**Kick-off: gantry bag palletizer**

We bag feed, seed and fertiliser at customers' sites, on lines we build ourselves. Stacking is still done by hand, and crews no longer want to lift 50 kg bags all day. We need a gantry bag palletizer to go with each new line, 30 a year.

**Work**
- Bags of 20 to 50 kg, 110 to 160 mm thick, 300 an hour, two shifts.
- Up to 250 kg in a layer and 1,000 kg on the pallet, pallet included. The full load is up to 1,150 mm high with its pallet.
- Pallets are 1,200 x 1,000 mm. No bag may overhang them.
- The infeed conveyor is a separate project. It turns and spaces the bags, exchanges 24 V signals with this machine, and will be built to suit it.

**Site**
- Dusty halls, 5 to 40 °C, with a concrete floor that may be drilled.
- Room for the machine: 4.0 m long, 2.7 m wide, 3.1 m high. The operator's controls may stand apart.
- A pedestrian stacker takes the pallet from the front. It is 1.0 m wide, its free-lift mast is 1.9 m high, and the pallet must stand no higher than 750 mm.
- 380 V three-phase, 16 A, with 4.6 kW installed as our share of the site generator. Air at 6 bar.
- Complete machine under 1,500 kg.

**Safety and upkeep**
- The site provides a fence with a gate switch.
- No single failed part may defeat the emergency stop.
- People clean under the raised load, so it must be possible to block it mechanically.
- Our fitters repair on site with parts that any bearing or drives dealer stocks.

**Making it**
Our shop is a steel fabricator. There is no money for dies or moulds at this volume, and our press brake bends up to 1,250 mm. This is a mid-priced machine: cost matters, but a stopped bagging line costs more than a better bearing.

---

**One bag or one layer at a time**

At 300 bags an hour a bag comes every 12 s. Five 50 kg bags make a 250 kg layer, so a layer is due every 60 s. A gantry with a gripper could keep up, but it must grip soft, dusty sacks and make a full trip for each. I form a whole layer above the pallet and drop it a short way.

A belt shuttle runs out along two rails and lays bags on a thin slide plate while it backs away. The plate is then drawn out from under them, and a wiper on the shuttle holds the layer back. A flap swings down and squares the layer, and the table sinks.

A plate split in two halves that open sideways would need a third of the stroke. But open, the halves would stand from 500 to 1,000 mm off the middle, across the shuttle's rails at 880 to 930, and they would drag the outer bags sideways. One plate, drawn back over the tower, costs only length.

The stacker decides the frame. Front legs under the rails would stand where it swings in and could hit them, so the rails hang out from a tower behind the pallet. Each rail is two 90 x 50 x 3 chords with a 70 mm gap. With the shuttle out, 250 kg of bags and the estimated weights of shuttle, plate and head, each rail sees about 2.8 kN m at the tower. Over 160 mm between chord centres that is 17.5 kN in the 600 mm² left at a seat bolt's hole, or 29 MPa. Bending of the chords between their spacers comes on top and has still to be worked out, and tip sag must be measured.

**A tonne on one side of a mast**

The table must stand low for the stacker and high for the first layer. It works from 670 to 1,830 mm, a stroke of 1,160. A scissor lift would fill the floor under the table, where the stacker's support legs run in. I use a carriage on a mast, with two 16B chains and one shaft.

Payload and carriage, about 1,180 kg, ask 11.6 kN x 61 mm = 710 N m at the shaft. A 2.2 kW helical-bevel gearmotor at 90:1 lifts at 100 mm/s, and its reducer is rated for 820 N m. Its 32 N m brake, times 90, holds four times the load. Each chain carries 5.8 kN and breaks at 60.

At the table's middle, the payload sits 907 mm in front of the chains. With rollers 500 mm apart on both sides, that puts 8.9 kN on each roller, or about 9.9 with the table's own weight. Each roller runs on two 6205 bearings with a static rating of 7.8 kN apiece. The pin is loaded 23 mm from its plate: 9,900 x 23 / 1,534 mm³ = 150 MPa, so it is 42CrMo4. The rollers are 79 mm in an 80 mm channel. Upper and lower axles are offset 0.5 mm each way, so each roller already rests on the flange it loads.

The two lift beams work hard between brackets and roller plates. About 4.1 kN m a side, over beams 392 mm apart, gives 10.4 kN acting 345 mm from the plate. With the vertical load that is about 180 MPa in a 100 x 60 x 4 tube. S235 would leave a factor of 1.3, so beams, brackets and roller plates are S355. The beams pass through windows in the roller plates and are welded all round, so all four walls carry. But about 160 MPa comes and goes with each full pallet, and in fatigue S355 welds are no better than S235. At class 80 of EN 1993-1-9 they last some 250,000 pallets, or 1,040 days of 16 hours at 15 an hour. The beams must be made heavier.

For work underneath, a 25 mm C45 bar goes through both mast channels under the roller plates. Even under the loaded table it sees about 190 MPa, and normalised C45 yields at 305 or more. In the upper holes it holds the table at 1,812 mm. There a stack of more than about one layer would catch on the parked shuttle's nose, which reaches down to 2,132. So a second pair of holes holds the table at 822: a full load of 1,150 then ends at 1,972, 160 mm under the nose.

**Plate, shuttle and flap**

The slide plate is 1.5 mm stainless on seven ribs, because bags slide on it. At a friction of 0.4, drawing it from under 250 kg takes about 1,000 N. A 0.75 kW worm gearmotor with two AT10 belts gives 1,470 N at 420 mm/s, enough up to a friction of 0.56.

The shuttle has a pinion train and a rack on each side, joined by one cross shaft, so it cannot skew. With the pinion straight on the rack, the gearbox would hang to 2,076 mm, and the rails' end beam reaches 2,088. An idler gear lifts the shaft to 2,250 and clears it. The drive gives 900 N, or 1.9 m/s² on the loaded shuttle.

The conveyor belt is 1,560 wide on drums only 1,025 apart, and such a belt wanders. Two guide strips beside the drum ends hold it. A full layer drags 0.3 x 2,450 = 735 N. The motor gives 1,080 N, and the rubber-lagged nose drum passes about 920 N with 700 N on each take-up screw, at a friction of 0.5. Below 0.37 it would slip under a full layer, so its grip must be tested in dust and the screws tightened if need be. That tension bends the tail shaft by just under a degree, so the tail drum runs on self-aligning 2205 bearings. A drum motor would save two chains, but our fitters could not mend it.

Two 50 mm cylinders between the chords pull the head back 160 mm, at 4 bar. The pad stops 1,170 mm from the guide plates, inside the 1,200 mm pallet. The near rail guides the head sideways, with 0.55 mm of play between each of its faces and the acetal shoes. The far shoes have 2 mm there, so that rail spacing cannot jam them.

The squeeze cylinders pull 1,320 N, of which an estimated 1,130 reaches the bags. For a 110 mm bag it acts 195 mm under the flap's shaft: 1,130 N x 0.195 = 220 N m. The two 63 mm flap cylinders hold 232 N m at 6 bar. That is thin and to be tested. The squeeze has its own regulator, so its pressure can come down.

**Thirty a year from a fabricator**

Frames are sawn tube and laser-cut plate, welded and, unless stainless, painted, with tapped and bearing holes drilled in jigs. That needs no dies. Rollers, wheels and hubs are turned, gears hobbed, racks and acetal shoes milled. The 1,250 mm brake shapes the sheet: the belt's bed is six pans 900 long, the deflector is in two halves, and the 1,540 mm flap gets a welded tube as its lip. Bearings, chains, gearmotors and cylinders are catalogue parts.

The shuttle's cables run in a carrier along the near rail. Air and 24 V for the head hang in a conduit along the same rail.

The tower is welded and anchored first. The carriage goes in next, its roller pins entering through windows in the channels. Then come lift drive, guide plates and table. The rail frame is craned onto four ledges, shimmed and bolted with eight M16. The slide plate and the shuttle roll on from the front, the shuttle's gears are fitted, and stop blocks close the tracks. Belts, head and controls follow. Lift chains have 35 mm of take-up and slide belts 20 mm, both on jack screws.

**Against the memo**

- Layer and pallet load: 1,000 kg is met for the lift's static strength on the figures above, but not for its beams' fatigue; 250 kg waits for the chords' bending. The lift reducer has 820 N m against 710, before friction, starting and a service factor, which its maker must confirm.
- Rate: to be tested. Slide, two shuttle trips, flap, squeeze and table add up to about 15 s of the 60 at full speed, before ramps. A pallet change stops the infeed as soon as the gate opens, because that cuts the belt's motor too; even running, the belt holds one layer at most. The infeed must therefore store a bag for every 12 s of the change and feed faster afterwards. The change has to be timed: 50 kg bags fill a pallet every 4 minutes, and stacking and change must both fit into that.
- Two shifts: not met until the lift beams are heavier. Roller bearings at 5 kN each last about 22 million turns, at under 200 turns an hour. Other wear is to be tested.
- Load height: met. The eye that sets the stack's top is at 1,985 mm, so 1,315 fits over the lowest table.
- No overhang: to be tested. Along the 1,200 side the pad leaves 30 mm, if the pallet is pushed back against the guide plates, and soft bags may spring back by some of that. Nothing squares the layer across the 1,000 side; that rests on the infeed.
- Infeed: a 24 V socket is there. The belt's top is at 2,218 mm, and the conveyor must pass over a cross shaft that reaches 2,263. A fixed conveyor end is over the belt only with the shuttle toward the rear, so the conveyor must hold a bag back while a layer is laid.
- Room: met, 3.56 m from flap lip to shuttle tail, 2.37 m over foot plates and cabinet, 2.78 m to the belt motor.
- Stacker: met. Pallet at 670 mm, 2,111 mm under the raised flap's pad, 1,944 under the flap if it drops with the air off, 1,272 mm between the table's leg soles.
- Power: 16 A is met, with 14 A on the drive rail and under 1 A for the 24 V supply. The 4.6 kW is met by the ratings of motors and 24 V supply, 2.2 + 3 x 0.75 + 0.12 = 4.57 kW. But brake coils and losses come on top, and all drives at full load would draw well over 5 kW. So the controller must never run the lift with more than one other drive.
- Mass: estimated at 1,115 kg. Even 20% over, it stays under 1,500; to be weighed.
- Dust and heat: sealed bearings, with the 6205s ordered as 2RS (the KRE26 track rollers' order must still ask for lip seals), and a cabinet that is IP54 with its filter fan; 40 °C is to be tested.
- Emergency stop: met for cutting the motors' power, with two contactors in series and two-channel torque-off. Met for air: a single dump valve that stuck would keep the cylinders under pressure, so two stand in series, each on its own contact of the safety relay, and either one vents them. The squeeze's regulator is ordered with back flow, as an ordinary one could shut the pressure in behind it. Nothing reports a stuck valve, so at every service each is tried in turn: with its plug pulled, the gate shut and the machine reset, head and flap must get no air. Missed for the lift, which then hangs on a single brake and needs a second one.
- Blocking the load: met by the bar, in the upper holes for up to about one layer and in the lower ones for anything taller; someone must fit it. The lower ones leave only about 680 mm under the table's front tie. There is no automatic fall catch, and both chains hang on one shaft and one reducer. So the second brake must sit on the lift shaft itself, where it holds the table if the reducer breaks; springs must close it and air release it, because a coil that strong would overrun our power share. Its size has to be worked out, and the tower altered to make room, as the mast beam passes only 86 mm from the shaft's middle. The lift chains and the gears are open too, so the machine runs only inside its fence.
- Repair: met for bearings, chains, timing belts and drives. Missed for the conveyor belt, which is made to order, and for rollers, gears and shoes, which come from our shop. A spare belt, with laced ends that our fitters can join on the shuttle without a splicing press, and a set of these parts go out with each machine, which adds to its price.
- Cost: not costed; to be worked out before release.

The model below still has one lift brake, and it can't be released until a second brake and heavier lift beams are in, and the chords' bending and the cost are worked out; the infeed's store and the spares aren't in it either, but needn't hold it up.

design.py (build123d, millimetres) builds the pieces and their assembly, and ends with product, the parts list, where each made piece names the folder of its shop programs. Part 1 of 6:

FILE: design.py
"""Cantilever gantry bag palletizer.

A belt shuttle lays bags on a slide plate; the plate is drawn out, a flap squares the layer, and the table sinks.
x = 0 is the table's tower edge, y = 0 the middle of the machine. Sizes named _Y count from that middle, to both sides.
"""
import functools
import itertools
import math
import re
from contextlib import contextmanager

from build123d import *


# ---- Stock sections: width, height, wall
POST = (50, 100, 2.5)
SILL = (100, 50, 2.5)
HEAVY_BEAM = (100, 50, 4)
INNER_RUNG = (40, 80, 2)
TUBE_50 = (50, 50, 2.5)
TUBE_40 = (40, 40, 2.5)
LIGHT_40 = (40, 40, 1.5)
CHORD = (50, 90, 3)
END_BEAM = (40, 80, 3)
LIFT_BEAM = (60, 100, 4)
TABLE_TUBE = (40, 60, 2)
TABLE_LEG = (60, 60, 2)
BRACKET_TIE = (60, 80, 4)
SLIDE_RIB = (40, 30, 2)
KEEPER = (25, 25, 2)
LIFT_CHANNEL = (100, 50, 10)  # a mast profile with parallel flanges; its root radii, which the rollers' chamfers clear, are left out
TRACK = (35, 25, 4)
DUCT = (100, 50, 2.5)
HEAD_BEAM = (60, 40, 2)  # keeps the head square

# ---- Tower
FOOT_PLATE = (100, 180, 10)
ANCHOR_HOLE, ANCHOR_SPAN = 18, 140  # M16 floor anchors
MAST_FOOT_Y = 470  # beside the mast, where a drill reaches both anchors
SILL_Z, SILL_TOP = 35, 60
SILL_FRONT, SILL_REAR, SPUR_REAR = -850, 1730, 1290
FRONT_X, REAR_X, TOWER_TOP = 210, 815, 1940
OUTER_Y, INNER_Y, CENTRE_Y = 1005, 610, 240
PANEL_Y = OUTER_Y - POST[1] / 2
RUNG_X, RUNG_LENGTH = FRONT_X + POST[0] / 2, REAR_X - FRONT_X - POST[0]
OUTER_RUNG_Z, INNER_RUNG_Z = (725, 1195, 1690), (830, 1075, 1580)
PROP_X = 362
MAST_X, MAST_Y, MAST_TOP = 185, 380, 1900  # backs of the lift channels
STUB_Z, STUB_LENGTH, TIE_Z = (930, 1390, 1700), 170, (980, 1700)
LOW_STUB_Z = 540  # for the level switch of the unloading height
DUCT_X, DUCT_Y, DUCT_Z = REAR_X + POST[0] / 2, 970, 1190
DUCT_EXIT, TOWER_BOX_Y, SHUTTLE_BOX_Y = 20 - PANEL_Y, (-430, -785), -600
DUCT_HOLES = [(-30, DUCT_EXIT), (0, DUCT_EXIT), (30, DUCT_EXIT), (0, -679), (18, -890), (-18, -890)]
BACK_BRACE_Z, BACK_BRACE_SLOPE = 1110, 52
KNEE_BRACE_Z, KNEE_BRACE_SLOPE = 715, 35
INNER_BRACE_Y, INNER_BRACE_LEAN = 580, 18
VALVE_PLATE, VALVE_PLATE_X, VALVE_PLATE_Y = (100, 190, 8), 295, 1026
SOCKET_X, SOCKET_TAB, RUNG_BRACKET_X, RUNG_BRACKET = 302, (44, 50, 3), 720, (60, 60, 4)

# ---- Table and lift
TABLE = (1300, 1650)
TABLE_Z, DECK_T = 900, 3
TABLE_UNDER = TABLE_Z - DECK_T - TABLE_TUBE[1]
BRACKET_Y, BRACKET_T, BRACKET_TIP, BRACKET_BACK = 670, 12, -650, 180
JOIST_Y = (338, 676, 805)
BRACKET_HOLES_X, BRACKET_HOLES_Z, BRACKET_HOLE_D = (-290, -140, 10), 745, 45
TABLE_TAB_X, TABLE_BOLT_DROP = (-520, -70), 25
TABLE_PACKING = 2.5  # washers between tab and bracket, as many as the weldments ask
LEG_X, LEG_LENGTH = -770, 575
LIFT_RANGE, LIFT_OVERRUN = (-250, 950), 20  # buffer to buffer; it works that far short of each
LIFT_BEAM_X, LIFT_BEAM_Z = 95, (395, 787)
TRUCK_Y, TRUCK_T, TRUCK_Z = 313, 12, (330, 930)  # roller plates
TRUCK_COLLAR, TRUCK_TAPER, BEAM_PLAY = 15, 78, 1  # round each lift beam
LIFT_ROLLER_D, LIFT_ROLLER_Z = 79, (385, 885)
PIN_WINDOW, SERVICE_BAR, SERVICE_X, SERVICE_Z, HOLSTER_Y = 32, (25, 850), 165, (240, 1230), 800  # the lower holes are for a full stack
SIDE_ROLLER_X, SIDE_ROLLER_Z, SIDE_ROLLER_REACH, SIDE_ROLLER_SHIM = 197, (470, 800), 29.5, 2
ANCHOR_Z, ANCHOR_KEEPER_X, ANCHOR_ARM, ANCHOR_H, ANCHOR_T = 620, 14, 42, 120, 15
ANCHOR_BOLTS, ANCHOR_DOWELS, DOWEL_PRESS, DOWEL_SLIP = [(0, -42), (0, 42)], [(0, -14), (0, 14)], 11.98, 12.03
LIFT_BUFFER_Y, BUFFER_SEAT = 360, (78.5, 60, 20)
LIMIT_X, LIMIT_PAD, LIMIT_STROKE = 205, (60, 30, 10), 5  # overtravel switches
LIFT_SHAFT_D, LIFT_SHAFT_HALF, LIFT_SHAFT_Z = 55, 395, 1880
PILLOW_Y, PILLOW_HEIGHT, PILLOW_BOLTS, PILLOW_PAD = 356, 63.5, 171, (50, 210, 20)  # UCP211
LIFT_SHAFT_X = RUNG_X + PILLOW_PAD[2] + PILLOW_HEIGHT
LIFT_CHAIN_Y, LIFT_SPAN = 263, 67.5  # centres in pitches
LIFT_MOTOR_Y, LIFT_MOTOR_BOLTS, LIFT_ARM_EYE = 10, 130, (755, MAST_TOP + 25)
FOOT_SHAFT_D, FOOT_BRACKET_Y, FOOT_BRACKET_TOP, CHAIN_TAKE_UP = 30, 335, 82, 35
GUIDE_X, GUIDE_Y, GUIDE_STRAP = 10, 345, (130, 40, 4)
GUIDE_PLATE, GUIDE_TOP = (630, 1375, 1.5), 2015  # from under the lowest table to just under the slide plate
UPRIGHT_X = GUIDE_X + GUIDE_PLATE[2] + LIGHT_40[0] / 2
STRAP_X = UPRIGHT_X + (LIGHT_40[0] + GUIDE_STRAP[0]) / 2
STACK_EYE_X, STACK_EYE_Z, STACK_EYE_LUG = 155, 1985, (40, 50, 6)

# ---- Rail frame
RAIL_FRONT, RAIL_REAR, RAIL_Y, RAIL_Z, RAIL_GAP = -1600, 1690, 905, 1990, 70
RAIL_IN, RAIL_OUT = RAIL_Y - CHORD[0] / 2, RAIL_Y + CHORD[0] / 2
RAIL_DEPTH = 2 * CHORD[1] + RAIL_GAP
RAIL_TOP = RAIL_Z + RAIL_DEPTH / 2
LOWER_Z, UPPER_Z = RAIL_Z - (RAIL_GAP + CHORD[1]) / 2, RAIL_Z + (RAIL_GAP + CHORD[1]) / 2
WIDE_SPACER_X, SPACER_X = -360, (785, 1665, -1575)
SEAT_X, SEAT_BOLTS, SEAT, SEAT_SHIM, LEDGE_LENGTH = (250, 775), 70, (120, 56), 5, 80
SEAT_SLEEVE = (30, 4.5)  # it leaves an M16 bolt 2.5 all round
SEAT_BOLT_X = [x + d for x in SEAT_X for d in (-SEAT_BOLTS / 2, SEAT_BOLTS / 2)]
TRACK_FRONT, TRACK_Z = -1140, 2042.5
RACK_FRONT, RACK_SIZE, RACK_BOLT_X, RACK_BOLT_Z = 320, 25, (420, 820, 1220, 1620), 2099
STOP_BOLT_X, STOP_BOLT_Z = -1176, (2043, 2075)
CHORD_BOLTS = [(x, RACK_BOLT_Z) for x in RACK_BOLT_X] + [(STOP_BOLT_X, z) for z in STOP_BOLT_Z]
END_BEAM_Z, END_BEAM_FACE = 2048, RAIL_REAR - END_BEAM[0]
END_SWITCH_X, END_SWITCH_Z, DOG = (-1015, 1525), (TRACK_Z, STOP_BOLT_Z[1]), (20, 20, 110)  # each sees its dog over the last 100 before a buffer
COVER_ANGLE, COVER_FLAT, COVER_WIDTHS, COVER_T = 47, 43, (140, 56), 1.5
RAIL_END_Y, RAIL_END_W, RAIL_END_T = 902.5, 51, 12
TRAY_X, TRAY_LENGTH, TRAY_WIDTH, TRAY_Z, TRAY_HEIGHT = 155, 1180, 115, 2050, 62
TRAY_TAB_X, TRAY_TAB_H = (1120, 1240), 10

# ---- Slide plate and its drive
SLIDE_FRONT, SLIDE_LENGTH, SLIDE_Y, SLIDE_UNDER, SLIDE_BAR_T = 235, 1360, 852, 2026, 12
SLIDE_RANGE, OVERRUN, SLIDE_RIBS = (-1530, 30), 30, 7  # buffer to buffer; slide and shuttle work that far short of each
SLIDE_ROLLER_X, SLIDE_ROLLER_Z, SLIDE_BUTTON_X = (550, 1025, 1460), 2042, (620, 1410)
SLIDE_SHAFT_X, RETURN_SHAFT_X, SLIDE_SHAFT_Z = 375, -1656, 1986.5
PULLEY_TEETH, BELT_PITCH, PULLEY_R, BELT_T, BELT_W, BELT_Y = 18, 10, 27.5, 2, 25, 825.5  # AT10
PULLEY_Y, CLAMP_X, CLAMP = 795, 205, (200, 50, 15)
BELT_TAKE_UP, IDLER_W, TENSION_BLOCK = 20, 35, (30, 30, 34)
INBOARD_Y, INBOARD_Z = 770, 1920  # a second bearing beside each drive pulley
TORQUE_BUSH, TORQUE_PAD, SLIDE_ARM, SLIDE_ARM_T = (12, 25, 38), (40, 50, 12), 150, 8
SLIDE_MOTOR_Y = OUTER_Y + POST[1] / 2 + TORQUE_PAD[2] + (TORQUE_BUSH[2] + SLIDE_ARM_T) / 2

# ---- Shuttle
TRAVEL_RANGE = (-70, 1230)
PARKED = TRAVEL_RANGE[1] - OVERRUN
SIDE_Y, SIDE_T, SIDE_BOTTOM, SIDE_TOP, HANGER_Z = 842, 10, 2125, 2215, 2062
SIDE_OUT = SIDE_Y + SIDE_T
NOSE_X, TAIL_X, SIDE_HOLES = -1240, 590, [(-823, 2190), (-95, 2183), (50, 2183), (90, 2183)]
WIPER_X, WIPER_H = GUIDE_X - PARKED, 72  # under the nose drum; parked, it is flush with the guide plates
WHEEL_D, WHEEL_X = 70, (-1070, 320)
WHEEL_Z = RAIL_TOP + WHEEL_D / 2
RETAINER_X, RETAINER_Z, SIDE_GUIDE_X = (-915, 265), 2076.5, (-840, 190)
SIDE_GUIDE_Y, SIDE_GUIDE_Z, GUIDE_LUG = 841.5, 2105, (76, 30, 12)
JACK_X, DRUM_Z, DRUM_D, DRUM_WALL, DRUM_HALF = -600, 2175, 80, 2, 765
NOSE_SPAN, MOTOR_SPAN = 44.5, 34.5  # chain centres in pitches
NOSE_CHAIN_Y, MOTOR_CHAIN_Y = 800, 920
NOSE_TUBE = (75, 2.5)  # lagged with rubber
TAIL_DRUM_X, TAKE_UP_X = -140, -250
CONVEYOR_HALF, CONVEYOR_T = 750, 3
CROSS_TUBE_X, BED_FRONT, BED_LENGTH = (-1000, -730, -330, 120), -1110, 900
BED_PANS = 6  # side by side; their flanges are the bed's ribs
BED_PITCH = 2 * CONVEYOR_HALF / BED_PANS
MODULE, PINION_TEETH, IDLER_TEETH, GEAR_Y, GEAR_W, BACKLASH = 3, 24, 44, 858, 21, 0.2
IDLER_X, PINION_RISE = 430, 45
IDLER_Z = RAIL_TOP - MODULE + MODULE * IDLER_TEETH / 2
GEAR_CENTRES = MODULE * (PINION_TEETH + IDLER_TEETH) / 2
PINION_X = IDLER_X + GEAR_CENTRES * math.cos(math.radians(PINION_RISE))
PINION_Z = IDLER_Z + GEAR_CENTRES * math.sin(math.radians(PINION_RISE))
BRIDGE_X, BRIDGE_FOOT, BRIDGE_Z = (-708, -500), 2170, 2492
BRIDGE_Y, BRIDGE_OUT = SIDE_OUT + 20, SIDE_OUT + 40
GUARD_R, GUARD_CENTRES, GUARD_AT, GUARD_LEAN, GUARD_DEPTH, GUARD_T = (88, 99), 390, (-598, 2218), 2, 50, 1.5
GUARD_SCREW_X, GUARD_SCREW_Z = (-717, -490), (2300, BRIDGE_Z)
TROUGH_X, TROUGH_Y, TROUGH_Z, TROUGH_H, TROUGH_T = (-1075, -245), 745, 2283, 90, 2
TROUGH_LIP, TROUGH_FLARE, TROUGH_FLARE_ANGLE, TROUGH_POST_X = 20, 130, 25, (-1040, -330)
DEFLECTOR_LEAN, DEFLECTOR_UP, DEFLECTOR_DOWN, DEFLECTOR_W, DEFLECTOR_Y, DEFLECTOR_ARMS = 42, 115, 100, 738, 371, 500
DEFLECTOR_T, DEFLECTOR_ARM_T = 2, 6
DEFLECTOR_LEAD, DEFLECTOR_LEAD_BEND = 40, 78  # its lower edge is turned up, 225 over the belt
CARRIER_END_X, CARRIER_SCREWS = 160, [(20, -36), (20, 36)]
CARRIER_X, CARRIER_Y, CARRIER_W, CARRIER_H, CARRIER_R, CARRIER_RUN, CARRIER_PITCH = -470, 990, 96, 42, 114, 925, 25
CARRIER_Z = TRAY_Z + 3 + 2 * CARRIER_R  # underside of the upper run

# ---- Head and flap
SQUEEZE_STROKE, FLAP_SWING = 160, 90
CHEEK_X, CHEEK_BOTTOM, CHEEK_TOP = (-1515, -1363), 1882, 2340
INNER_CHEEK_Y, OUTER_CHEEK_Y = 864, 936
SHOE_X, SHOE_LENGTH, SHOE_HEIGHT, SHOE_PLAY, TONGUE_T = -1440, 144, 110, 0.55, 15
SHOE_BOLTS, SHOE_HOLE = [(-45, 18), (-45, -18), (5, 0)], 16.5
CLEVIS_X, CYLINDER_X, CYLINDER_LENGTH, CYLINDER_BOLTS = -1335, -1072, 266, 46.5  # ISO 15552, bore 50
FOOT_X, FOOT_BOLTS = (-1023, -855), (48, 38)
FLAP_X, FLAP_Z, FLAP_FRONT, FLAP_REAR, FLAP_HALF, FLAP_T = -1445, 2236, 290, 122, 770, 2
FLAP_RIB_Y = (180, 530)
PAD_ROOT, PAD_FACE, PAD_DEPTH, PAD_HALF, PAD_T = 100, 150, 110, 550, 1.5  # it closes to 1170 from the guide plates
CHEEK_EAR, CHEEK_EAR_D, CLIP_SCREW, CLIP_RISE = (-1333, 2200), 36, (-1398, 2326), 42
LEVER_R, LEVER_ANGLE, RAM_LEAN, RAM_Y, RAM_R, RAM_STROKE, TRUNNION_REACH = 88, 165, 30, 824, 33.5, 125, 85
RAM_WAY = Vector(-math.sin(math.radians(RAM_LEAN)), 0, math.cos(math.radians(RAM_LEAN)))
LEVER_WAY = Vector(math.cos(math.radians(LEVER_ANGLE)), 0, math.sin(math.radians(LEVER_ANGLE)))
LEVER_PIN = Vector(FLAP_X, 0, FLAP_Z) + LEVER_WAY * LEVER_R
TRUNNION = LEVER_PIN + RAM_WAY * TRUNNION_REACH
HEAD_TIE = (-1500, 2322)
CHEEK_VALVE, RAIL_VALVE, VALVE_SCREWS = (-1440, 2110), (-915, 2080), 30

# ---- Controls
CABINET, CABINET_X, CABINET_Z, CABINET_BOLTS = (500, 600, 200), 540, 1430, (440, 380)
STRAP_T, EARTH_X = 10, 262
CABINET_Y = OUTER_Y + POST[1] / 2 + STRAP_T
BACKPLATE, BACKPLATE_BOLTS, BACKPLATE_RISE = (440, 480, 3), (400, 440), 15
GLAND_X, GLAND_CABLE = (-140, *range(-55, 191, 35), *range(-38, 68, 35)), (14, 10, 7, 10, 10, 10, 9, 7, 12, 9, 5, 12, 6)
GLAND_RISE = (35,) * 9 + (70,) * 4
STATION, STATION_X, STATION_Y, STATION_Z = (260, 180, 70), 650, 2100, 1200  # the operator's, outside the fence
BOX_PORTS = [(x, s * 16) for s in (1, -1) for x in (-54, -18, 18, 54)]
DEVICES = {  # width, height, depth, and places on the backplate
    "Lift inverter": ((100, 130, 135), [(-140, 130)]),
    "Small inverter": ((70, 130, 115), [(-35, 130), (55, 130), (145, 130)]),
    "Controller": ((170, 90, 80), [(110, -40)]),
    "Power supply": ((50, 90, 110), [(-30, -40)]),
    "Safety relay": ((25, 90, 110), [(-77, -40)]),
    "Control fuse": ((18, 80, 70), [(-103, -40)]),
    "Contactor": ((45, 80, 85), [(-190, -40), (-140, -40)]),
    "Breaker": ((54, 80, 70), [(-140, -170)]),
    "Terminal strip": ((290, 45, 45), [(55, -170)]),
}

# ---- Standard parts
PITCH = {4: 0.7, 5: 0.8, 6: 1, 8: 1.25, 10: 1.5, 12: 1.75, 16: 2, 20: 2.5}  # ISO 261 coarse
CLEAR = {4: 4.5, 5: 5.5, 6: 6.6, 8: 9, 10: 11, 12: 13.5, 16: 17.5}  # ISO 273 medium
HEX_HEAD = {6: (10, 4), 8: (13, 5.3), 10: (16, 6.4), 12: (18, 7.5), 16: (24, 10)}  # ISO 4017
CAP_HEAD = {4: (7, 3), 6: (10, 5), 8: (13, 6)}  # ISO 4762: head, key
BUTTON_HEAD = {5: (9.5, 2.75, 3), 6: (10.5, 3.3, 4)}  # ISO 7380: head, height, key
KEYS = {25: (8, 7, 4), 30: (8, 7, 4), 55: (16, 10, 6)}  # DIN 6885 by shaft: width, height, depth in the shaft
CROSS_SHAFT_D, DRUM_SHAFT_D, LEAD_IN = 25, 25, 1  # bright bar, h6
NOSE_JOURNAL_D, JACK_PLATE_Y = 30, 690
BEARING, BEARING_SEAT, BEARING_BORE = (25, 52, 15), 24.99, 51.985  # 6205, ordered as 2RS: the standing inner ring slips on g6, the turning outer ring is pressed into N7
BORE_N7 = (-0.024, 0.006)  # 52 N7, counted from the bore as drawn
TAIL_BEARING_W = 18  # 2205, on the same seats
FLANGE_UNITS = {25: (99, 130, 68, 13, 36), 30: (117, 148, 80, 13, 40)}  # UCFL205, 206: bolts, length, width, foot, height
SPROCKET_TEETH = 15
CHAIN_16B, CHAIN_08B = (25.4, 15.88, 17, 21, 8), (12.7, 8.51, 7.75, 11.8, 3.5)  # ISO 606: pitch, roller, inner width, plate height, plate pack
WORM_63, WORM_50 = (63, 95, 100), (50, 85, 80)  # NMRV 063 and 050, bore 25: centres, bolt circle, width
STUD_ROLLER_D, STUD_HOLE, STUD_GRIP = 26, 13, 12  # KRE26
RIVET_NUTS = {4: (6, 9), 6: (9, 11), 8: (11, 13)}  # hole, length when set
BUFFER, LIFT_BUFFER = (20, 25, 6), (60, 45, 10)  # diameter, height, stud
NOSE_DRUM_X = JACK_X - NOSE_SPAN * CHAIN_08B[0]
MOTOR_SHAFT_Z = DRUM_Z + MOTOR_SPAN * CHAIN_08B[0]
FOOT_SHAFT_Z = LIFT_SHAFT_Z - LIFT_SPAN * CHAIN_16B[0]

S235, S355, C45, DC01 = "mild steel S235", "structural steel S355", "steel C45", "steel DC01"
STAINLESS, ALLOY_STEEL, ACETAL = "stainless steel 304", "alloy steel 42CrMo4", "acetal (POM)"
WHITE, YELLOW, GREEN, GREY = "#f1f0e8 paint", "#f2c318 paint", "#4f8a38 paint", "#c4c6c0 paint"
ZINC, BLACK, BRIGHT, POLISHED = "zinc steel", "blackened steel", "steel", "polished stainless steel"

X, Y, Z = Vector(1, 0, 0), Vector(0, 1, 0), Vector(0, 0, 1)
SIDES = (-1, 1)
UP = (Align.CENTER, Align.CENTER, Align.MIN)
DOWN = (Align.CENTER, Align.CENTER, Align.MAX)

# ======================================================================== The list of pieces
PIECES = {}


def piece_name(make):
    return re.sub(r" m(?=\d)", " M", make.__name__.removeprefix("make_").replace("_", " ").capitalize())


def made(material, finish, **more):
    """Enters the piece that a make_ function builds as one that the shop makes."""
    def enter(make):
        PIECES[piece_name(make)] = {"folder": make.__name__.removeprefix("make_"), "material": material, "finish": finish, **more}
        return functools.cache(make)
    return enter


def bought(what, finish=ZINC, **more):
    """Enters it as a catalogue part."""
    def enter(make):
        PIECES[piece_name(make)] = {"bought": what, "finish": finish, **more}
        return functools.cache(make)
    return enter


def threads(d, points, z0, z1, male=False, pitch=None):
    """Threads along z of a piece."""
    return [{"male": male, "d": d, "pitch": pitch or PITCH[d], "from": [x, y, z0], "to": [x, y, z1]} for x, y in points]


def hub_thread(shaft, hub, z):
    """The M6 set screw's thread in a hub, along +y."""
    return [{"male": False, "d": 6, "pitch": 1, "from": [0, hub / 2, z], "to": [0, shaft / 2, z]}]


def key_thread(shaft, hub, z):
    """A second one along +x, over the key."""
    return [{"male": False, "d": 6, "pitch": 1, "from": [hub / 2, 0, z], "to": [key_top(shaft) + 0.3, 0, z]}]


def key_top(shaft):
    return shaft / 2 + KEYS[shaft][1] - KEYS[shaft][2]


# ======================================================================== Features
def grid(w, h, x=0, y=0):
    return [(x + a * w / 2, y + b * h / 2) for a in SIDES for b in SIDES]


def bolt_circle(d, x=0, y=0):
    return grid(d / math.sqrt(2), d / math.sqrt(2), x, y)


def polar(r, angle):
    return Vector(r * math.cos(math.radians(angle)), r * math.sin(math.radians(angle)))


def pitch_radius(chain):
    return chain[0] / 2 / math.sin(math.pi / SPROCKET_TEETH)


def box_section(w, h, wall):
    with BuildSketch() as section:
        RectangleRounded(w, h, 2 * wall)
        RectangleRounded(w - 2 * wall, h - 2 * wall, wall, mode=Mode.SUBTRACT)
    return section.sketch


def channel_section(w, h, wall):
    with BuildSketch() as section:
        Rectangle(w, h, align=(Align.CENTER, Align.MIN))
        with Locations((0, wall)):
            Rectangle(w - 2 * wall, h, align=(Align.CENTER, Align.MIN), mode=Mode.SUBTRACT)
    return section.sketch


def outline(corners, radius=0, origin=(0, 0)):
    """A plate's outline, counterclockwise, with rounded corners."""
    with BuildSketch() as face:
        Polygon(*[(x - origin[0], y - origin[1]) for x, y in corners], align=None)
        if radius:
            fillet(face.vertices(), radius)
    return face.sketch


def half_section(corners):
    """(radius, z) corners of a turned piece, ready to revolve about z."""
    return Plane.XZ * outline(corners)


def fold_lines(path, t):
    """Both skins of bent sheet. It starts along +x with the metal on its left; path: lengths, and (angle, inside radius), + to the left."""
    here, heading, skins = Vector(0, 0), 0, ([], [])
    for leg in path:
        left = polar(1, heading + 90)
        for skin, start in zip(skins, (here, here + left * t)):
            if isinstance(leg, tuple):
                centre = here + left * (leg[1] + t if leg[0] > 0 else -leg[1])
                skin.append(Edge.make_three_point_arc(*[centre + (start - centre).rotate(Axis.Z, leg[0] * k / 2) for k in range(3)]))
            else:
                skin.append(Edge.make_line(start, start + polar(leg, heading)))
        here, heading = skins[0][-1] @ 1, heading + (leg[0] if isinstance(leg, tuple) else 0)
    return skins


def closed(edges):
    face = Face(Wire(edges))
    return face if face.normal_at().Z > 0 else -face


def folded(path, t):
    """The section of that bent sheet."""
    right, left = fold_lines(path, t)
    return closed([*right, Edge.make_line(right[-1] @ 1, left[-1] @ 1), *left[::-1], Edge.make_line(left[0] @ 0, right[0] @ 0)])


def holes(points, d, plane=Plane.XY, depth=None):
    """Holes square to a plane of the piece being built: right through, or so deep under the plane."""
    with Locations(plane), Locations(*points):
        Cylinder(d / 2, depth or 5000, align=DOWN if depth else Align.CENTER, mode=Mode.SUBTRACT)


def blind_taps(points, d, depth, plane):
    """Blind threads under a plane, with the tap drill's run-out and point."""
    core, deep = round(d - PITCH[d] + 0.01, 1) / 2, depth + 3 * PITCH[d]
    holes(points, d, plane, depth)
    holes(points, 2 * core, plane, deep)
    with Locations(plane.offset(-deep)), Locations(*points):
        Cone(0, core, core / math.tan(math.radians(59)), align=DOWN, mode=Mode.SUBTRACT)


def discs(*steps, at=(0, 0), plane=Plane.XY, mode=Mode.ADD):
    """Round steps (diameter, from, to) along a plane's normal."""
    for d, z0, z1 in steps:
        with Locations(plane), Locations((*at, z0)):
            Cylinder(d / 2, z1 - z0, align=UP, mode=mode)


def block(x, y, z, mode=Mode.ADD):
    """A block between two x, two y and two z."""
    with Locations((sum(x) / 2, sum(y) / 2, sum(z) / 2)):
        Box(abs(x[1] - x[0]), abs(y[1] - y[0]), abs(z[1] - z[0]), mode=mode)


def keyed_bore(shaft):
    """A bore along z with its DIN 6885 keyway toward +x."""
    w, h, sunk = KEYS[shaft]
    holes([(0, 0)], shaft)
    block((0, shaft / 2 + h - sunk + 0.3), (-w / 2, w / 2), (-500, 500), Mode.SUBTRACT)


def set_screw_hole(hub, z, ways=(Y,)):
    for way in ways:
        holes([(0, 0)], 6, Plane(way * (hub / 2) + Z * z, z_dir=way), hub / 2)


def sensor_holes(points, plane):
    """For M12 x 1 sensors across a tube: tapped in the wall under the plane, clear in the one over it."""
    holes(points, 12, plane)
    holes(points, CLEAR[12], plane.offset(50), 50)


def tube(section, length, mitres=(0, 0)):
    """Hollow section along z from 0; a mitre moves its end by tan(mitre) x x."""
    with BuildPart() as part:
        extrude(Plane.XY.offset(-100) * box_section(*section), length + 200)
        for z, mitre, keep in zip((0, length), mitres, (Keep.TOP, Keep.BOTTOM)):
            split(bisect_by=Plane((0, 0, z), z_dir=(-math.tan(math.radians(mitre)), 0, 1)), keep=keep)
    return part.part


def plate(w, h, t, *patterns, radius=3):
    """A rectangular plate on z = 0; patterns: (points, hole diameter)."""
    with BuildPart() as part:
        with BuildSketch():
            RectangleRounded(w, h, radius)
        extrude(amount=t)
        for points, d in patterns:
            holes(points, d)
    return part.part


def pipe(d, wall, length):
    with BuildPart() as part:
        Cylinder(d / 2, length)
        holes([(0, 0)], d - 2 * wall)
    return part.part


def keyway(d, z, length):
    """A DIN 6885 keyway toward +x, in a shaft along z."""
    w, _, sunk = KEYS[d]
    with BuildSketch(Plane.YZ.offset(d / 2 - sunk), mode=Mode.PRIVATE) as slot, Locations((0, z)):
        SlotOverall(length, w, rotation=90)
    extrude(slot.sketch, sunk, mode=Mode.SUBTRACT)


def shaft(d, z0, z1, keyways=()):
    """A shaft along z; keyways (middle, length) face +x."""
    with BuildPart() as part:
        discs((d, z0, z1))
        rims = part.edges().filter_by(GeomType.CIRCLE).sort_by(Axis.Z)
        chamfer([rims[0], rims[-1]], LEAD_IN)
        for z, length in keyways:
            keyway(d, z, length)
    return part.part


def gear_outline(teeth):
    """Involute spur teeth, 20 degrees, with a tooth on +x."""
    pitch = MODULE * teeth / 2
    base, root, tip = pitch * math.cos(math.radians(20)), pitch - 1.25 * MODULE, pitch + MODULE
    involute = lambda r: math.tan(math.acos(base / r)) - math.acos(base / r)
    half = lambda r: math.degrees((math.pi * MODULE / 2 - BACKLASH) / (2 * pitch) + involute(pitch) - involute(max(r, base)))
    radii = [max(base, root) + (tip - max(base, root)) * k / 5 for k in range(6)]
    with BuildSketch() as face:
        with BuildLine():
            for a in (360 * k / teeth for k in range(teeth)):
                for s in SIDES:
                    Spline(*[polar(r, a + s * half(r)) for r in radii])
                    if root < base:
                        Line(polar(root, a + s * half(root)), polar(base, a + s * half(base)))
                CenterArc((0, 0), tip, a - half(tip), 2 * half(tip))
                CenterArc((0, 0), root, a + half(root), 360 / teeth - 2 * half(root))
        make_face()
    return face.sketch


# ======================================================================== Tower
@made(S235, WHITE)
def make_foot_plate():
    return plate(*FOOT_PLATE, ([(0, s * ANCHOR_SPAN / 2) for s in SIDES], ANCHOR_HOLE), radius=10)


@made(S235, WHITE)
def make_long_sill():
    return tube(SILL, SILL_REAR - SILL_FRONT)


@made(S235, WHITE)
def make_rear_sill():
    return tube(SILL, 2 * PANEL_Y)


@made(S235, WHITE)
def make_mast_sill():
    return tube(HEAVY_BEAM, 2 * PANEL_Y)


@made(S235, WHITE)
def make_guide_sill():
    with BuildPart() as part:
        extrude(box_section(*TUBE_50), PANEL_Y, both=True)
        holes([(0, s * GUIDE_Y + d) for s in SIDES for d in (-220, 220)], RIVET_NUTS[6][0], Plane((0, 25, 0), X, Y), 10)  # guide feet
    return part.part


@made(S235, WHITE)
def make_spur_sill():
    return tube(TUBE_50, SPUR_REAR - REAR_X - SILL[0] / 2)


@made(S235, WHITE)
def make_outer_post():
    return tube(POST, TOWER_TOP - POST[0] / 2 - SILL_TOP, (0, -45))


@made(S235, WHITE)
def make_top_rung():
    return tube(POST, REAR_X - FRONT_X, (-45, 45))


@made(S235, WHITE)
def make_outer_rung():
    return tube(POST, RUNG_LENGTH)


@made(S235, WHITE)
def make_short_post():
    return tube(POST, TOWER_TOP - OUTER_RUNG_Z[-1] - 1.5 * POST[0])


@made(S235, WHITE)
def make_inner_post():
    return tube(POST, MAST_TOP - SILL_TOP)


@made(S235, WHITE)
def make_inner_rung():
    return tube(INNER_RUNG, RUNG_LENGTH)


def lift_channel(side):
    with BuildPart() as part:
        extrude(channel_section(*LIFT_CHANNEL), MAST_TOP - SILL_TOP)
        holes([(0, z - SILL_TOP) for z in LIFT_ROLLER_Z], PIN_WINDOW, Plane.XZ)  # the roller pins go in through these
        holes([(side * (MAST_X - SERVICE_X), z - SILL_TOP) for z in SERVICE_Z], SERVICE_BAR[0] + 1, Plane.XZ)
    return part.part


@made(S355, WHITE)
def make_lift_channel():
    return lift_channel(-1)


@made(S355, WHITE)
def make_far_lift_channel():
    return lift_channel(1)


@made(C45, ZINC)
def make_service_bar():
    # For work under the raised table it is pushed through both channels, under the roller plates
    return shaft(SERVICE_BAR[0], 0, SERVICE_BAR[1])


@made(S235, WHITE)
def make_bar_holster():
    return ring(SERVICE_BAR[0] + 1, 32, 150)


@made(S235, WHITE)
def make_buffer_seat():
    return plate(*BUFFER_SEAT, ([(0, 0)], LIFT_BUFFER[2]))


@made(S235, WHITE)
def make_limit_pad():
    return plate(*LIMIT_PAD, ([(s * VALVE_SCREWS / 2, 0) for s in SIDES], 4))


@made(S235, WHITE)
def make_stack_eye_lug():
    return plate(*STACK_EYE_LUG, ([(0, STACK_EYE_Z - MAST_TOP - HEAVY_BEAM[1] - STACK_EYE_LUG[1] / 2)], 12))  # M12 x 1


@made(S235, WHITE)
def make_mast_beam():
    with BuildPart() as part:
        extrude(box_section(*HEAVY_BEAM), INNER_Y + POST[1] / 2, both=True)
        holes([(-20, s * GUIDE_Y + d) for s in SIDES for d in (-295, 295)], RIVET_NUTS[8][0], Plane((0, 25, 0), X, Y), 10)  # guide straps
    return part.part


@made(S235, WHITE)
def make_rear_top_beam():
    return tube(TUBE_50, 2 * INNER_Y + POST[1])


@made(S235, WHITE)
def make_mast_tie():
    return tube(TUBE_40, INNER_Y - POST[1] / 2 - MAST_Y)


@made(S235, WHITE)
def make_sensor_stub():
    with BuildPart() as part:
        extrude(box_section(*TUBE_40), STUB_LENGTH)
        sensor_holes([(0, 16)], Plane.YZ)
    return part.part


@made(S235, WHITE)
def make_cable_duct():
    with BuildPart() as part:
        extrude(channel_section(*DUCT), DUCT_Y, both=True)
        holes(DUCT_HOLES, 25, Plane.XZ)
        holes([(0, y + s * VALVE_SCREWS / 2) for y in TOWER_BOX_Y for s in SIDES], RIVET_NUTS[4][0], Plane.XZ)
    return part.part


def brace(top, slope):
    """From a post's face at that height down to the sill."""
    return tube(TUBE_50, (top - SILL_TOP) / math.sin(math.radians(slope)), (-slope, 90 - slope))


@made(S235, WHITE)
def make_back_brace():
    return brace(BACK_BRACE_Z, BACK_BRACE_SLOPE)


@made(S235, WHITE)
def make_knee_brace():
    return brace(KNEE_BRACE_Z, KNEE_BRACE_SLOPE)


@made(S235, WHITE)
def make_inner_brace():
    return tube(TUBE_40, (DUCT_Z - DUCT[0] / 2 - SILL_TOP) / math.cos(math.radians(INNER_BRACE_LEAN)), (INNER_BRACE_LEAN,) * 2)


@made(S235, WHITE)
def make_brace_gusset():
    # Laps the inner brace and its post, so that the duct carries nothing
    with BuildPart() as part:
        extrude(outline([(-42, -150), (85, -150), (40, -8), (-42, -8)], 5), 5)
    return part.part


@made(S235, WHITE)
def make_rail_seat():
    return plate(*SEAT, PANEL_Y - RAIL_OUT - SEAT_SHIM, ([(s * SEAT_BOLTS / 2, 0) for s in SIDES], 16))


@made(S235, ZINC)
def make_seat_shim():
    # Its thickness is chosen, 1 to 10, once the rail frame stands on its ledges
    # Under 5 thick, the difference goes under the bolts' heads as washers, so that no bolt bottoms on the post
    return plate(*SEAT, SEAT_SHIM, ([(s * SEAT_BOLTS / 2, 0) for s in SIDES], 20))


@made(S235, WHITE)
def make_rail_ledge():
    return tube(TUBE_50, LEDGE_LENGTH)


@made(S235, WHITE)
def make_pillow_pad():
    return plate(*PILLOW_PAD, ([(0, s * PILLOW_BOLTS / 2) for s in SIDES], 16))


@made(S235, WHITE)
def make_foot_bracket():
    # About the foot shaft, whose bearing a jack screw pushes down the slots
    root = RUNG_X - LIFT_SHAFT_X
    with BuildPart() as part:
        extrude(outline([(root, -115), (32, -115), (32, FOOT_BRACKET_TOP), (root, FOOT_BRACKET_TOP)], 5), 10)
        with BuildSketch(), Locations(*[(0, (s * FLANGE_UNITS[FOOT_SHAFT_D][0] - CHAIN_TAKE_UP) / 2) for s in SIDES]):
            SlotCenterToCenter(CHAIN_TAKE_UP + 6, CLEAR[10], rotation=90)
        extrude(amount=10, mode=Mode.SUBTRACT)
    return part.part


@made(S235, WHITE)
def make_jack_lug():
    return plate(30, TENSION_BLOCK[2], 10, ([(0, 0)], 10))


BUSH_SEAT = TORQUE_BUSH[1] - 0.03


@made(S235, WHITE)
def make_torque_plate():
    # The lift reducer floats on its shaft; this arm leads its torque to a rubber bush at the rear top beam
    x, z = LIFT_ARM_EYE[0] - LIFT_SHAFT_X, LIFT_ARM_EYE[1] - LIFT_SHAFT_Z
    with BuildPart() as part:
        extrude(outline([(-70, -70), (70, -70), (150, -15), (x + 25, z - 25), (x + 25, 70), (-70, 70)], 15), LIFT_MOTOR_Y)
        holes(bolt_circle(LIFT_MOTOR_BOLTS), CLEAR[12])
        holes([(x, z)], BUSH_SEAT)
        with BuildSketch(), Locations((0, -50)):
            SlotCenterToCenter(100, LIFT_SHAFT_D + 3, rotation=90)
        extrude(amount=LIFT_MOTOR_Y, mode=Mode.SUBTRACT)
    return part.part


TORQUE_LUG = (55, 40, 8)
TORQUE_LUG_X = REAR_X - (TUBE_50[0] + TORQUE_LUG[0]) / 2


@made(S235, WHITE)
def make_torque_lug():
    return plate(*TORQUE_LUG, ([(LIFT_ARM_EYE[0] - TORQUE_LUG_X, 0)], CLEAR[12]))  # tacked with the arm in place


@made(S235, WHITE)
def make_slide_motor_plate():
    # The slide reducer's torque arm
    x = PROP_X - SLIDE_SHAFT_X
    with BuildPart() as part:
        extrude(outline([(x - 25, -SLIDE_ARM - 25), (x + 25, -SLIDE_ARM - 25), (48, -40), (48, 48), (-48, 48), (-48, -40)], 12), SLIDE_ARM_T)
        holes([(0, 0)], 40)
        holes(bolt_circle(WORM_50[1]), CLEAR[8])
        holes([(x, -SLIDE_ARM)], BUSH_SEAT)
    return part.part


@made(S235, WHITE)
def make_torque_pad():
    return plate(*TORQUE_PAD, ([(0, 0)], 12))


@made(S235, WHITE)
def make_socket_tab():
    return plate(*SOCKET_TAB, ([(0, 0)], 22.3))


@made(S235, WHITE)
def make_rung_bracket():
    with BuildPart() as part:
        add(plate(*RUNG_BRACKET))
        with BuildSketch(), GridLocations(28, 0, 2, 1):
            SlotOverall(42, 13, rotation=90)
        extrude(amount=RUNG_BRACKET[2], mode=Mode.SUBTRACT)
    return part.part


@made(S235, WHITE)
def make_valve_plate():
    return plate(*VALVE_PLATE, ([(s * VALVE_SCREWS / 2, y) for s in SIDES for y in (-78, -45, 80)], 4))


@made(S235, WHITE)
def make_cabinet_strap():
    middle = CABINET_X - (FRONT_X + REAR_X) / 2
    return plate(REAR_X - FRONT_X + 20, 30, STRAP_T, ([(middle + s * CABINET_BOLTS[0] / 2, 0) for s in SIDES] + [(middle + EARTH_X - CABINET_X, 0)], 8))


@made(S235, WHITE)
def make_cable_eye():
    return tube(KEEPER, 20)


@made(S235, WHITE)
def make_wide_cable_eye():
    return tube(INNER_RUNG, 20)


@made(STAINLESS, POLISHED)
def make_guide_plate():
    return plate(*GUIDE_PLATE)


@made(STAINLESS, POLISHED)
def make_guide_upright():
    return tube(LIGHT_40, GUIDE_TOP - SILL_TOP - 4)


@made(STAINLESS, POLISHED)
def make_guide_rail():
    return tube(LIGHT_40, GUIDE_PLATE[0] - 2 * LIGHT_40[0])  # backs the plate's top edge, where the layer is squared


@made(STAINLESS, POLISHED)
def make_guide_foot():
    return plate(40, GUIDE_PLATE[0], 4, ([(0, -220), (0, 220)], 7))


@made(STAINLESS, POLISHED)
def make_guide_strap():
    return plate(*GUIDE_STRAP, ([(MAST_X - 20 - STRAP_X, 0)], 10))


# ======================================================================== Lift carriage and table
@made(S355, WHITE)
def make_table_bracket():
    origin = (0, TABLE_UNDER)
    with BuildPart() as part:
        extrude(outline([(BRACKET_TIP, TABLE_UNDER), (BRACKET_TIP, 757), (-340, 690), (35, 690), (55, 335), (140, 335), (BRACKET_BACK, 690), (BRACKET_BACK, 870), (60, 870), (10, TABLE_UNDER)], 10, origin), BRACKET_T)
        holes([(x, BRACKET_HOLES_Z - TABLE_UNDER) for x in BRACKET_HOLES_X], BRACKET_HOLE_D)
        holes([(x, -TABLE_BOLT_DROP) for x in TABLE_TAB_X], CLEAR[12])
        holes([(140, 8 - 55 * k) for k in range(3)], 16)
    return part.part


@made(S355, WHITE)
def make_lift_beam():
    return tube(LIFT_BEAM, 2 * BRACKET_Y)


@made(S235, WHITE)
def make_bracket_tie():
    return tube(BRACKET_TIE, 2 * BRACKET_Y)


@made(S235, WHITE)
def make_limit_cam():
    # Its 30 degree ramps open an overtravel switch 10 before each buffer
    with BuildPart() as part:
        extrude(outline([(0, -36), (2, -36), (20, -5), (20, 5), (2, 36), (0, 36)]), 10)
    return part.part


@made(S355, WHITE)
def make_roller_plate():
    # Both lift beams pass through it, lie against its windows' rear edges and are welded all round on both faces
    (low, high), (w, h, wall) = TRUCK_Z, LIFT_BEAM
    waist, front, half = LIFT_BEAM_X + w / 2, LIFT_BEAM_X - w / 2 - TRUCK_COLLAR, h / 2 + TRUCK_COLLAR
    lower, upper = LIFT_BEAM_Z
    corners = [(front, low), (RUNG_X, low), (RUNG_X, high), (waist, high), (front, upper + half), (front, upper - half),
               (waist, upper - half - TRUCK_TAPER), (waist, lower + half + TRUCK_TAPER), (front, lower + half)]
    with BuildPart() as part:
        extrude(outline(corners, 5, (MAST_X, low)), TRUCK_T)
        with BuildSketch(), Locations(*[(LIFT_BEAM_X - BEAM_PLAY / 2 - MAST_X, z - low) for z in LIFT_BEAM_Z]):
            RectangleRounded(w + BEAM_PLAY, h + BEAM_PLAY, 2 * wall)
        extrude(amount=TRUCK_T, mode=Mode.SUBTRACT)
        holes([(-way * 0.5, z - low) for z, way in zip(LIFT_ROLLER_Z, SIDES)], BEARING[0])  # H7, with bare faces, for the roller pins
        holes([(SIDE_ROLLER_X - MAST_X, z - low + s * 8) for z in SIDE_ROLLER_Z for s in SIDES], CLEAR[6])
    return part.part


ANCHOR_GAP = CHAIN_16B[1] + 0.3
ANCHOR_ROLLERS = [(LIFT_SHAFT_Z - ANCHOR_Z - CHAIN_16B[0] / 4) % CHAIN_16B[0] + k * CHAIN_16B[0] for k in range(-2, 2)]


@made(S355, ZINC)
def make_chain_anchor():
    # A comb whose three teeth reach through a 16B chain, shut in by a screw through their tips; x = 0 is the chain's middle
    with BuildPart() as part:
        extrude(outline([(-62, -ANCHOR_H / 2), (23, -ANCHOR_H / 2), (23, ANCHOR_H / 2), (-62, ANCHOR_H / 2)], 2), ANCHOR_T)
        with BuildSketch():
            with Locations(*[(15, y) for y in ANCHOR_ROLLERS]):
                SlotCenterToCenter(30, ANCHOR_GAP)
            with Locations((15, ANCHOR_ROLLERS[0] - 20), (15, ANCHOR_ROLLERS[-1] + 20)):
                Rectangle(30 + ANCHOR_GAP, 40)
        extrude(amount=ANCHOR_T, mode=Mode.SUBTRACT)
        holes([(ANCHOR_KEEPER_X, ANCHOR_T / 2)], CLEAR[6], Plane.XZ)
        holes(ANCHOR_BOLTS, CLEAR[16], Plane.XY.shift_origin((-ANCHOR_ARM, 0, 0)))
        holes(ANCHOR_DOWELS, DOWEL_SLIP, Plane.XY.shift_origin((-ANCHOR_ARM, 0, 0)))
    return part.part


@made(S235, WHITE)
def make_anchor_spacer():
    # Welded to the roller plate; two dowels carry the anchor's load, and two M16 hold it on
    with BuildPart() as part:
        Box(35, ANCHOR_H, TRUCK_Y - LIFT_CHAIN_Y - ANCHOR_T / 2, align=UP)
        holes(ANCHOR_BOLTS, 16)
        holes(ANCHOR_DOWELS, DOWEL_PRESS)
    return part.part


@made(S235, ZINC)
def make_side_roller_shim():
    # Sets the carriage's side play, 0 to 4 thick; it slides in from behind, under the slackened arm
    with BuildPart() as part:
        extrude(outline([(-STUD_GRIP / 2, -15), (RUNG_X - SIDE_ROLLER_X, -15), (RUNG_X - SIDE_ROLLER_X, 15), (-STUD_GRIP / 2, 15)], 1), SIDE_ROLLER_SHIM)
        with BuildSketch(), Locations((-5, -8), (-5, 8)):
            SlotCenterToCenter(10, CLEAR[6])
        extrude(amount=SIDE_ROLLER_SHIM, mode=Mode.SUBTRACT)
    return part.part


@made(S235, ZINC)
def make_side_roller_arm():
    with BuildPart() as part:
        Box(STUD_GRIP, 30, 40, align=UP)
        holes([(0, SIDE_ROLLER_REACH)], STUD_HOLE, Plane.YZ)
        blind_taps([(0, -8), (0, 8)], 6, 15, Plane((0, 0, 0), X, -Z))
    return part.part


def wheel_section(d, width, shoulder, seat, edge=1, outer_edge=None):
    """A wheel bored for 6205 bearings, between a shoulder and a DIN 472 ring."""
    r, bore, ring, outer_edge = d / 2, BEARING_BORE / 2, shoulder + seat, outer_edge or edge
    return [(23, 0), (r - edge, 0), (r, edge), (r, width - outer_edge), (r - outer_edge, width), (bore + 0.5, width), (bore, width - 0.5),
            (bore, ring + 2.15), (27.5, ring + 2.15), (27.5, ring), (bore, ring), (bore, shoulder), (23, shoulder)]


def pin_section(collar, seat):
    """A stub axle: M20 shank below z = 0, a collar, and a 25 seat with its DIN 471 groove."""
    ring, r = collar + seat, BEARING_SEAT / 2
    return [(0, -PIN_SHANK), (8.2, -PIN_SHANK), (10, 1.8 - PIN_SHANK), (10, 0), (15.5, 0), (16, 0.5), (16, collar), (r, collar), (r, ring), (11.95, ring),
            (11.95, ring + 1.3), (r, ring + 1.3), (r, ring + 3.2), (11.7, ring + 4), (0, ring + 4)]


def turned(section):
    with BuildPart() as part:
        revolve(half_section(section), Axis.Z)
    return part.part


LIFT_ROLLER_SECTION, WHEEL_SECTION = wheel_section(LIFT_ROLLER_D, 38, 3, 30, outer_edge=3), wheel_section(WHEEL_D, 38, 3, 30)
IDLER_SECTION = wheel_section(MODULE * (IDLER_TEETH + 2), GEAR_W, 2, 15, 0.5)
ROLLER_COLLAR, WHEEL_COLLAR, PIN_SHANK, PIN_PLAIN = 8, 37, 33, 7
WHEEL_PIN_SECTION = pin_section(WHEEL_COLLAR, 30)
PIN_THREAD = threads(20, [(0, 0)], -PIN_PLAIN, -PIN_SHANK, male=True)
ROLLER_SEAT, ROLLER_PIN_LENGTH, ROLLER_PIN_THREAD = 2 * BEARING[2] + ROLLER_COLLAR + TRUCK_T - 0.5, 85, 31
ROLLER_PIN_SECTION = [(0, -4), (14.5, -4), (15, -3.5), (15, 0), (BEARING_SEAT / 2, 0), (BEARING_SEAT / 2, ROLLER_SEAT - 0.5), (12, ROLLER_SEAT), (10, ROLLER_SEAT),
                      (10, ROLLER_PIN_LENGTH - 1.8), (8.2, ROLLER_PIN_LENGTH), (0, ROLLER_PIN_LENGTH)]
ROLLER_SPACER_SECTION = [(13.05, 0), (17, 0), (17.5, 0.5), (17.5, ROLLER_COLLAR - 0.5), (17, ROLLER_COLLAR), (13.05, ROLLER_COLLAR), (12.55, ROLLER_COLLAR - 0.5), (12.55, 0.5)]


@made(C45, BLACK)
def make_lift_roller():
    return turned(LIFT_ROLLER_SECTION)


@made(ALLOY_STEEL, ZINC, threads=threads(20, [(0, 0)], ROLLER_PIN_LENGTH - ROLLER_PIN_THREAD, ROLLER_PIN_LENGTH, male=True))
def make_roller_pin():
    # From quenched and tempered bar: 9.9 kN bends it with 150 MPa. A tommy bar in its tip holds it against the nut
    with BuildPart() as part:
        revolve(half_section(ROLLER_PIN_SECTION), Axis.Z)
        holes([(0, ROLLER_PIN_LENGTH - 7)], 5, Plane.YZ)
    return part.part


@made(C45, BLACK)
def make_roller_spacer():
    return turned(ROLLER_SPACER_SECTION)


@made(S235, WHITE)
def make_table_deck():
    return plate(*TABLE, DECK_T)


@made(S235, WHITE)
def make_table_joist():
    return tube(TABLE_TUBE, TABLE[0] - 2 * TABLE_TUBE[0])


@made(S235, WHITE)
def make_table_side():
    return tube(TABLE_TUBE, TABLE[0] - TABLE_TUBE[0], (-45, 45))


@made(S235, WHITE)
def make_table_end():
    return tube(TABLE_TUBE, TABLE[1] - TABLE_TUBE[0], (-45, 45))


@made(S235, WHITE)
def make_table_tab():
    return plate(60, 2 * TABLE_BOLT_DROP, 12, ([(0, 0)], 12))


@made(S235, WHITE)
def make_table_leg():
    return tube(TABLE_LEG, LEG_LENGTH)


@made(S235, WHITE)
def make_leg_sole():
    return plate(80, 80, 5, ([(0, 0)], 9), radius=8)  # with a drain hole


# ======================================================================== Rail frame
@made(S235, WHITE)
def make_lower_chord():
    """Along z as along the machine's x, with +x outward."""
    with BuildPart() as part:
        extrude(Plane.XY.offset(RAIL_FRONT) * box_section(*CHORD), RAIL_REAR - RAIL_FRONT)
        holes([(0, x) for x in SEAT_BOLT_X], SEAT_SLEEVE[0], Plane.YZ)  # crush sleeves
        holes([(z, x) for foot in FOOT_X for x, z in grid(*FOOT_BOLTS, foot)], RIVET_NUTS[6][0], Plane.YZ.offset(25), 10)  # cylinder feet
    return part.part


def upper_chord():
    extrude(Plane.XY.offset(RAIL_FRONT) * box_section(*CHORD), RAIL_REAR - RAIL_FRONT)
    holes([(z - UPPER_Z, x) for x, z in CHORD_BOLTS], 16, Plane.YZ)  # crush sleeves

@made(S235, WHITE)
def make_upper_chord():
    with BuildPart() as part:
        upper_chord()
        holes([(RAIL_VALVE[1] - UPPER_Z, RAIL_VALVE[0] + s * VALVE_SCREWS / 2) for s in SIDES], RIVET_NUTS[4][0], Plane.YZ.offset(-20), 10)
    return part.part


@made(S235, WHITE)
def make_far_upper_chord():
    with BuildPart() as part:
        upper_chord()
        sensor_holes([(z - UPPER_Z, x) for x in END_SWITCH_X for z in END_SWITCH_Z], Plane.YZ)
    return part.part


@made(S235, WHITE)
def make_crush_sleeve():
    return pipe(*SEAT_SLEEVE, CHORD[0])


@made(S235, WHITE)
def make_small_crush_sleeve():
    return pipe(16, 3.5, CHORD[0])


@made(S235, WHITE)
def make_wide_spacer():
    return tube(HEAVY_BEAM, RAIL_GAP)


@made(S235, WHITE)
def make_rail_spacer():
    return tube(TUBE_50, RAIL_GAP)


@made(S235, WHITE)
def make_bearing_plate():
    return plate(150, RAIL_GAP, 10, ([(FLANGE_UNITS[CROSS_SHAFT_D][0] / 2 - 110, SLIDE_SHAFT_Z - RAIL_Z)], 10))


@made(S235, WHITE)
def make_inboard_stub():
    return tube(HEAVY_BEAM, RAIL_IN - INBOARD_Y)


@made(S235, WHITE)
def make_inboard_plate():
    """About the slide shaft."""
    low = INBOARD_Z - SLIDE_SHAFT_Z - 30
    with BuildPart() as part:
        extrude(outline([(-55, low), (55, low), (66, -20), (66, 30), (-66, 30), (-66, -20)], 5), 10)
        holes([(0, 0)], 34)
        holes([(s * FLANGE_UNITS[CROSS_SHAFT_D][0] / 2, 0) for s in SIDES], 10)
    return part.part


@made(S235, WHITE)
def make_middle_beam():
    return tube(TUBE_50, 2 * RAIL_IN)


END_BUFFERS = [(s * y, z) for y, z in ((600, 2038), (SIDE_Y + SIDE_T / 2, 2074)) for s in SIDES]  # slide, shuttle


@made(S235, WHITE)
def make_end_beam():
    with BuildPart() as part:
        extrude(box_section(*END_BEAM), RAIL_IN, both=True)
        holes([(z - END_BEAM_Z, y) for y, z in END_BUFFERS], RIVET_NUTS[6][0], Plane((-20, 0, 0), Y, -X), 10)
    return part.part


@made(S355, WHITE)
def make_slide_track():
    with BuildPart() as part:
        extrude(channel_section(*TRACK), END_BEAM_FACE - TRACK_FRONT - 10)
        holes([(0, x - TRACK_FRONT) for x in END_SWITCH_X], 15, Plane.XZ)
    return part.part


@made(S235, WHITE)
def make_keeper_bar():
    return tube(KEEPER, RACK_FRONT - TRACK_FRONT - 1)


@made(S235, WHITE)
def make_rail_end():
    # Closes both chords, and takes the end cover's screws in its edges
    half = RAIL_DEPTH / 2 - COVER_T
    with BuildPart() as part:
        Box(RAIL_END_W, 2 * half, RAIL_END_T, align=UP)
        for s in SIDES:
            blind_taps([(0, 0)], 5, 11, Plane((0, s * half, RAIL_END_T / 2), X, Y * s))
    return part.part


@made(S235, WHITE)
def make_return_plate():
    root = RAIL_FRONT - RAIL_END_T - RETURN_SHAFT_X
    with BuildPart() as part:
        extrude(outline([(root, -76), (root, 76), (-35, 25), (-35, -25)], 5), 10)
        with BuildSketch():
            SlotCenterToCenter(BELT_TAKE_UP, CLEAR[12])
        extrude(amount=10, mode=Mode.SUBTRACT)
    return part.part


@made(S235, ZINC)
def make_tension_block():
    # Carries the return pulley's axle; a jack screw pushes it along the return plate's slot
    with BuildPart() as part:
        Box(*TENSION_BLOCK, align=UP)
        holes([(0, 0)], 12.5)
    return part.part


RACK_GAPS = [x for k in range(-20, 140) if RACK_FRONT + 4 < (x := IDLER_X + k * math.pi * MODULE) < RAIL_REAR - 4]


@made(C45, BRIGHT)
def make_rack():
    """Along z as along the machine's x, teeth toward +y."""
    pitch, slope, top = math.pi * MODULE, math.tan(math.radians(20)), RACK_SIZE / 2
    floor, mouth, root = pitch / 4 - 1.25 * MODULE * slope, pitch / 4 + MODULE * slope, top - 2.25 * MODULE
    teeth = [(y, gap + z) for gap in RACK_GAPS for y, z in ((top, -mouth), (root, -floor), (root, floor), (top, mouth))]
    with BuildPart() as part:
        extrude(Plane.YZ * outline([(-top, RACK_FRONT), (top, RACK_FRONT), *teeth, (top, RAIL_REAR), (-top, RAIL_REAR)]), top, both=True)
        holes([(RACK_BOLT_Z - RAIL_TOP + top, x) for x in RACK_BOLT_X], 8, Plane.YZ)
    return part.part


@made(S235, ZINC)
def make_stop_block():
    # Shuts the front of both tracks, with a buffer for the slide and one for the shuttle
    with BuildPart() as part:
        Box(50, 25, 60, align=UP)
        holes([(STOP_BOLT_X - TRACK_FRONT + 25, z - STOP_BOLT_Z[0] + 14) for z in STOP_BOLT_Z], 8, Plane.XZ)
        blind_taps([(2, z - STOP_BOLT_Z[0] + 14) for z in STOP_BOLT_Z], 6, 13, Plane.YZ.offset(25))
    return part.part


COVER_KNEE, COVER_LAND = 2, 8  # the bend's radius, and the flat between it and the rolled arc
COVER_R = (RAIL_DEPTH / 2 - COVER_T - COVER_KNEE * (1 - math.cos(math.radians(90 - COVER_ANGLE))) - COVER_LAND * math.cos(math.radians(COVER_ANGLE))) / math.sin(math.radians(COVER_ANGLE))
COVER_PATH = [COVER_FLAT, (90 - COVER_ANGLE, COVER_KNEE), COVER_LAND, (2 * COVER_ANGLE, COVER_R), COVER_LAND, (90 - COVER_ANGLE, COVER_KNEE), COVER_FLAT]


def cover_outline():
    """The side of an end cover, which lies on the rim's edge."""
    skin = fold_lines(COVER_PATH, COVER_T)[0]
    return Pos(0, -RAIL_DEPTH / 2) * closed([*skin, Edge.make_line(skin[-1] @ 1, skin[0] @ 0)])


def cover_rim(width):
    with BuildPart() as part:
        extrude(folded(COVER_PATH, COVER_T), width - 2 * COVER_T)
        holes([(RAIL_END_T / 2, width - COVER_T - RAIL_OUT + RAIL_END_Y)], 6.2, Plane.XZ)
    return part.part


@made(DC01, YELLOW)
def make_cover_rim():
    return cover_rim(COVER_WIDTHS[0])


@made(DC01, YELLOW)
def make_rear_cover_rim():
    return cover_rim(COVER_WIDTHS[1])


@made(DC01, YELLOW)
def make_cover_face():
    with BuildPart() as part:
        extrude(cover_outline(), COVER_T)
    return part.part
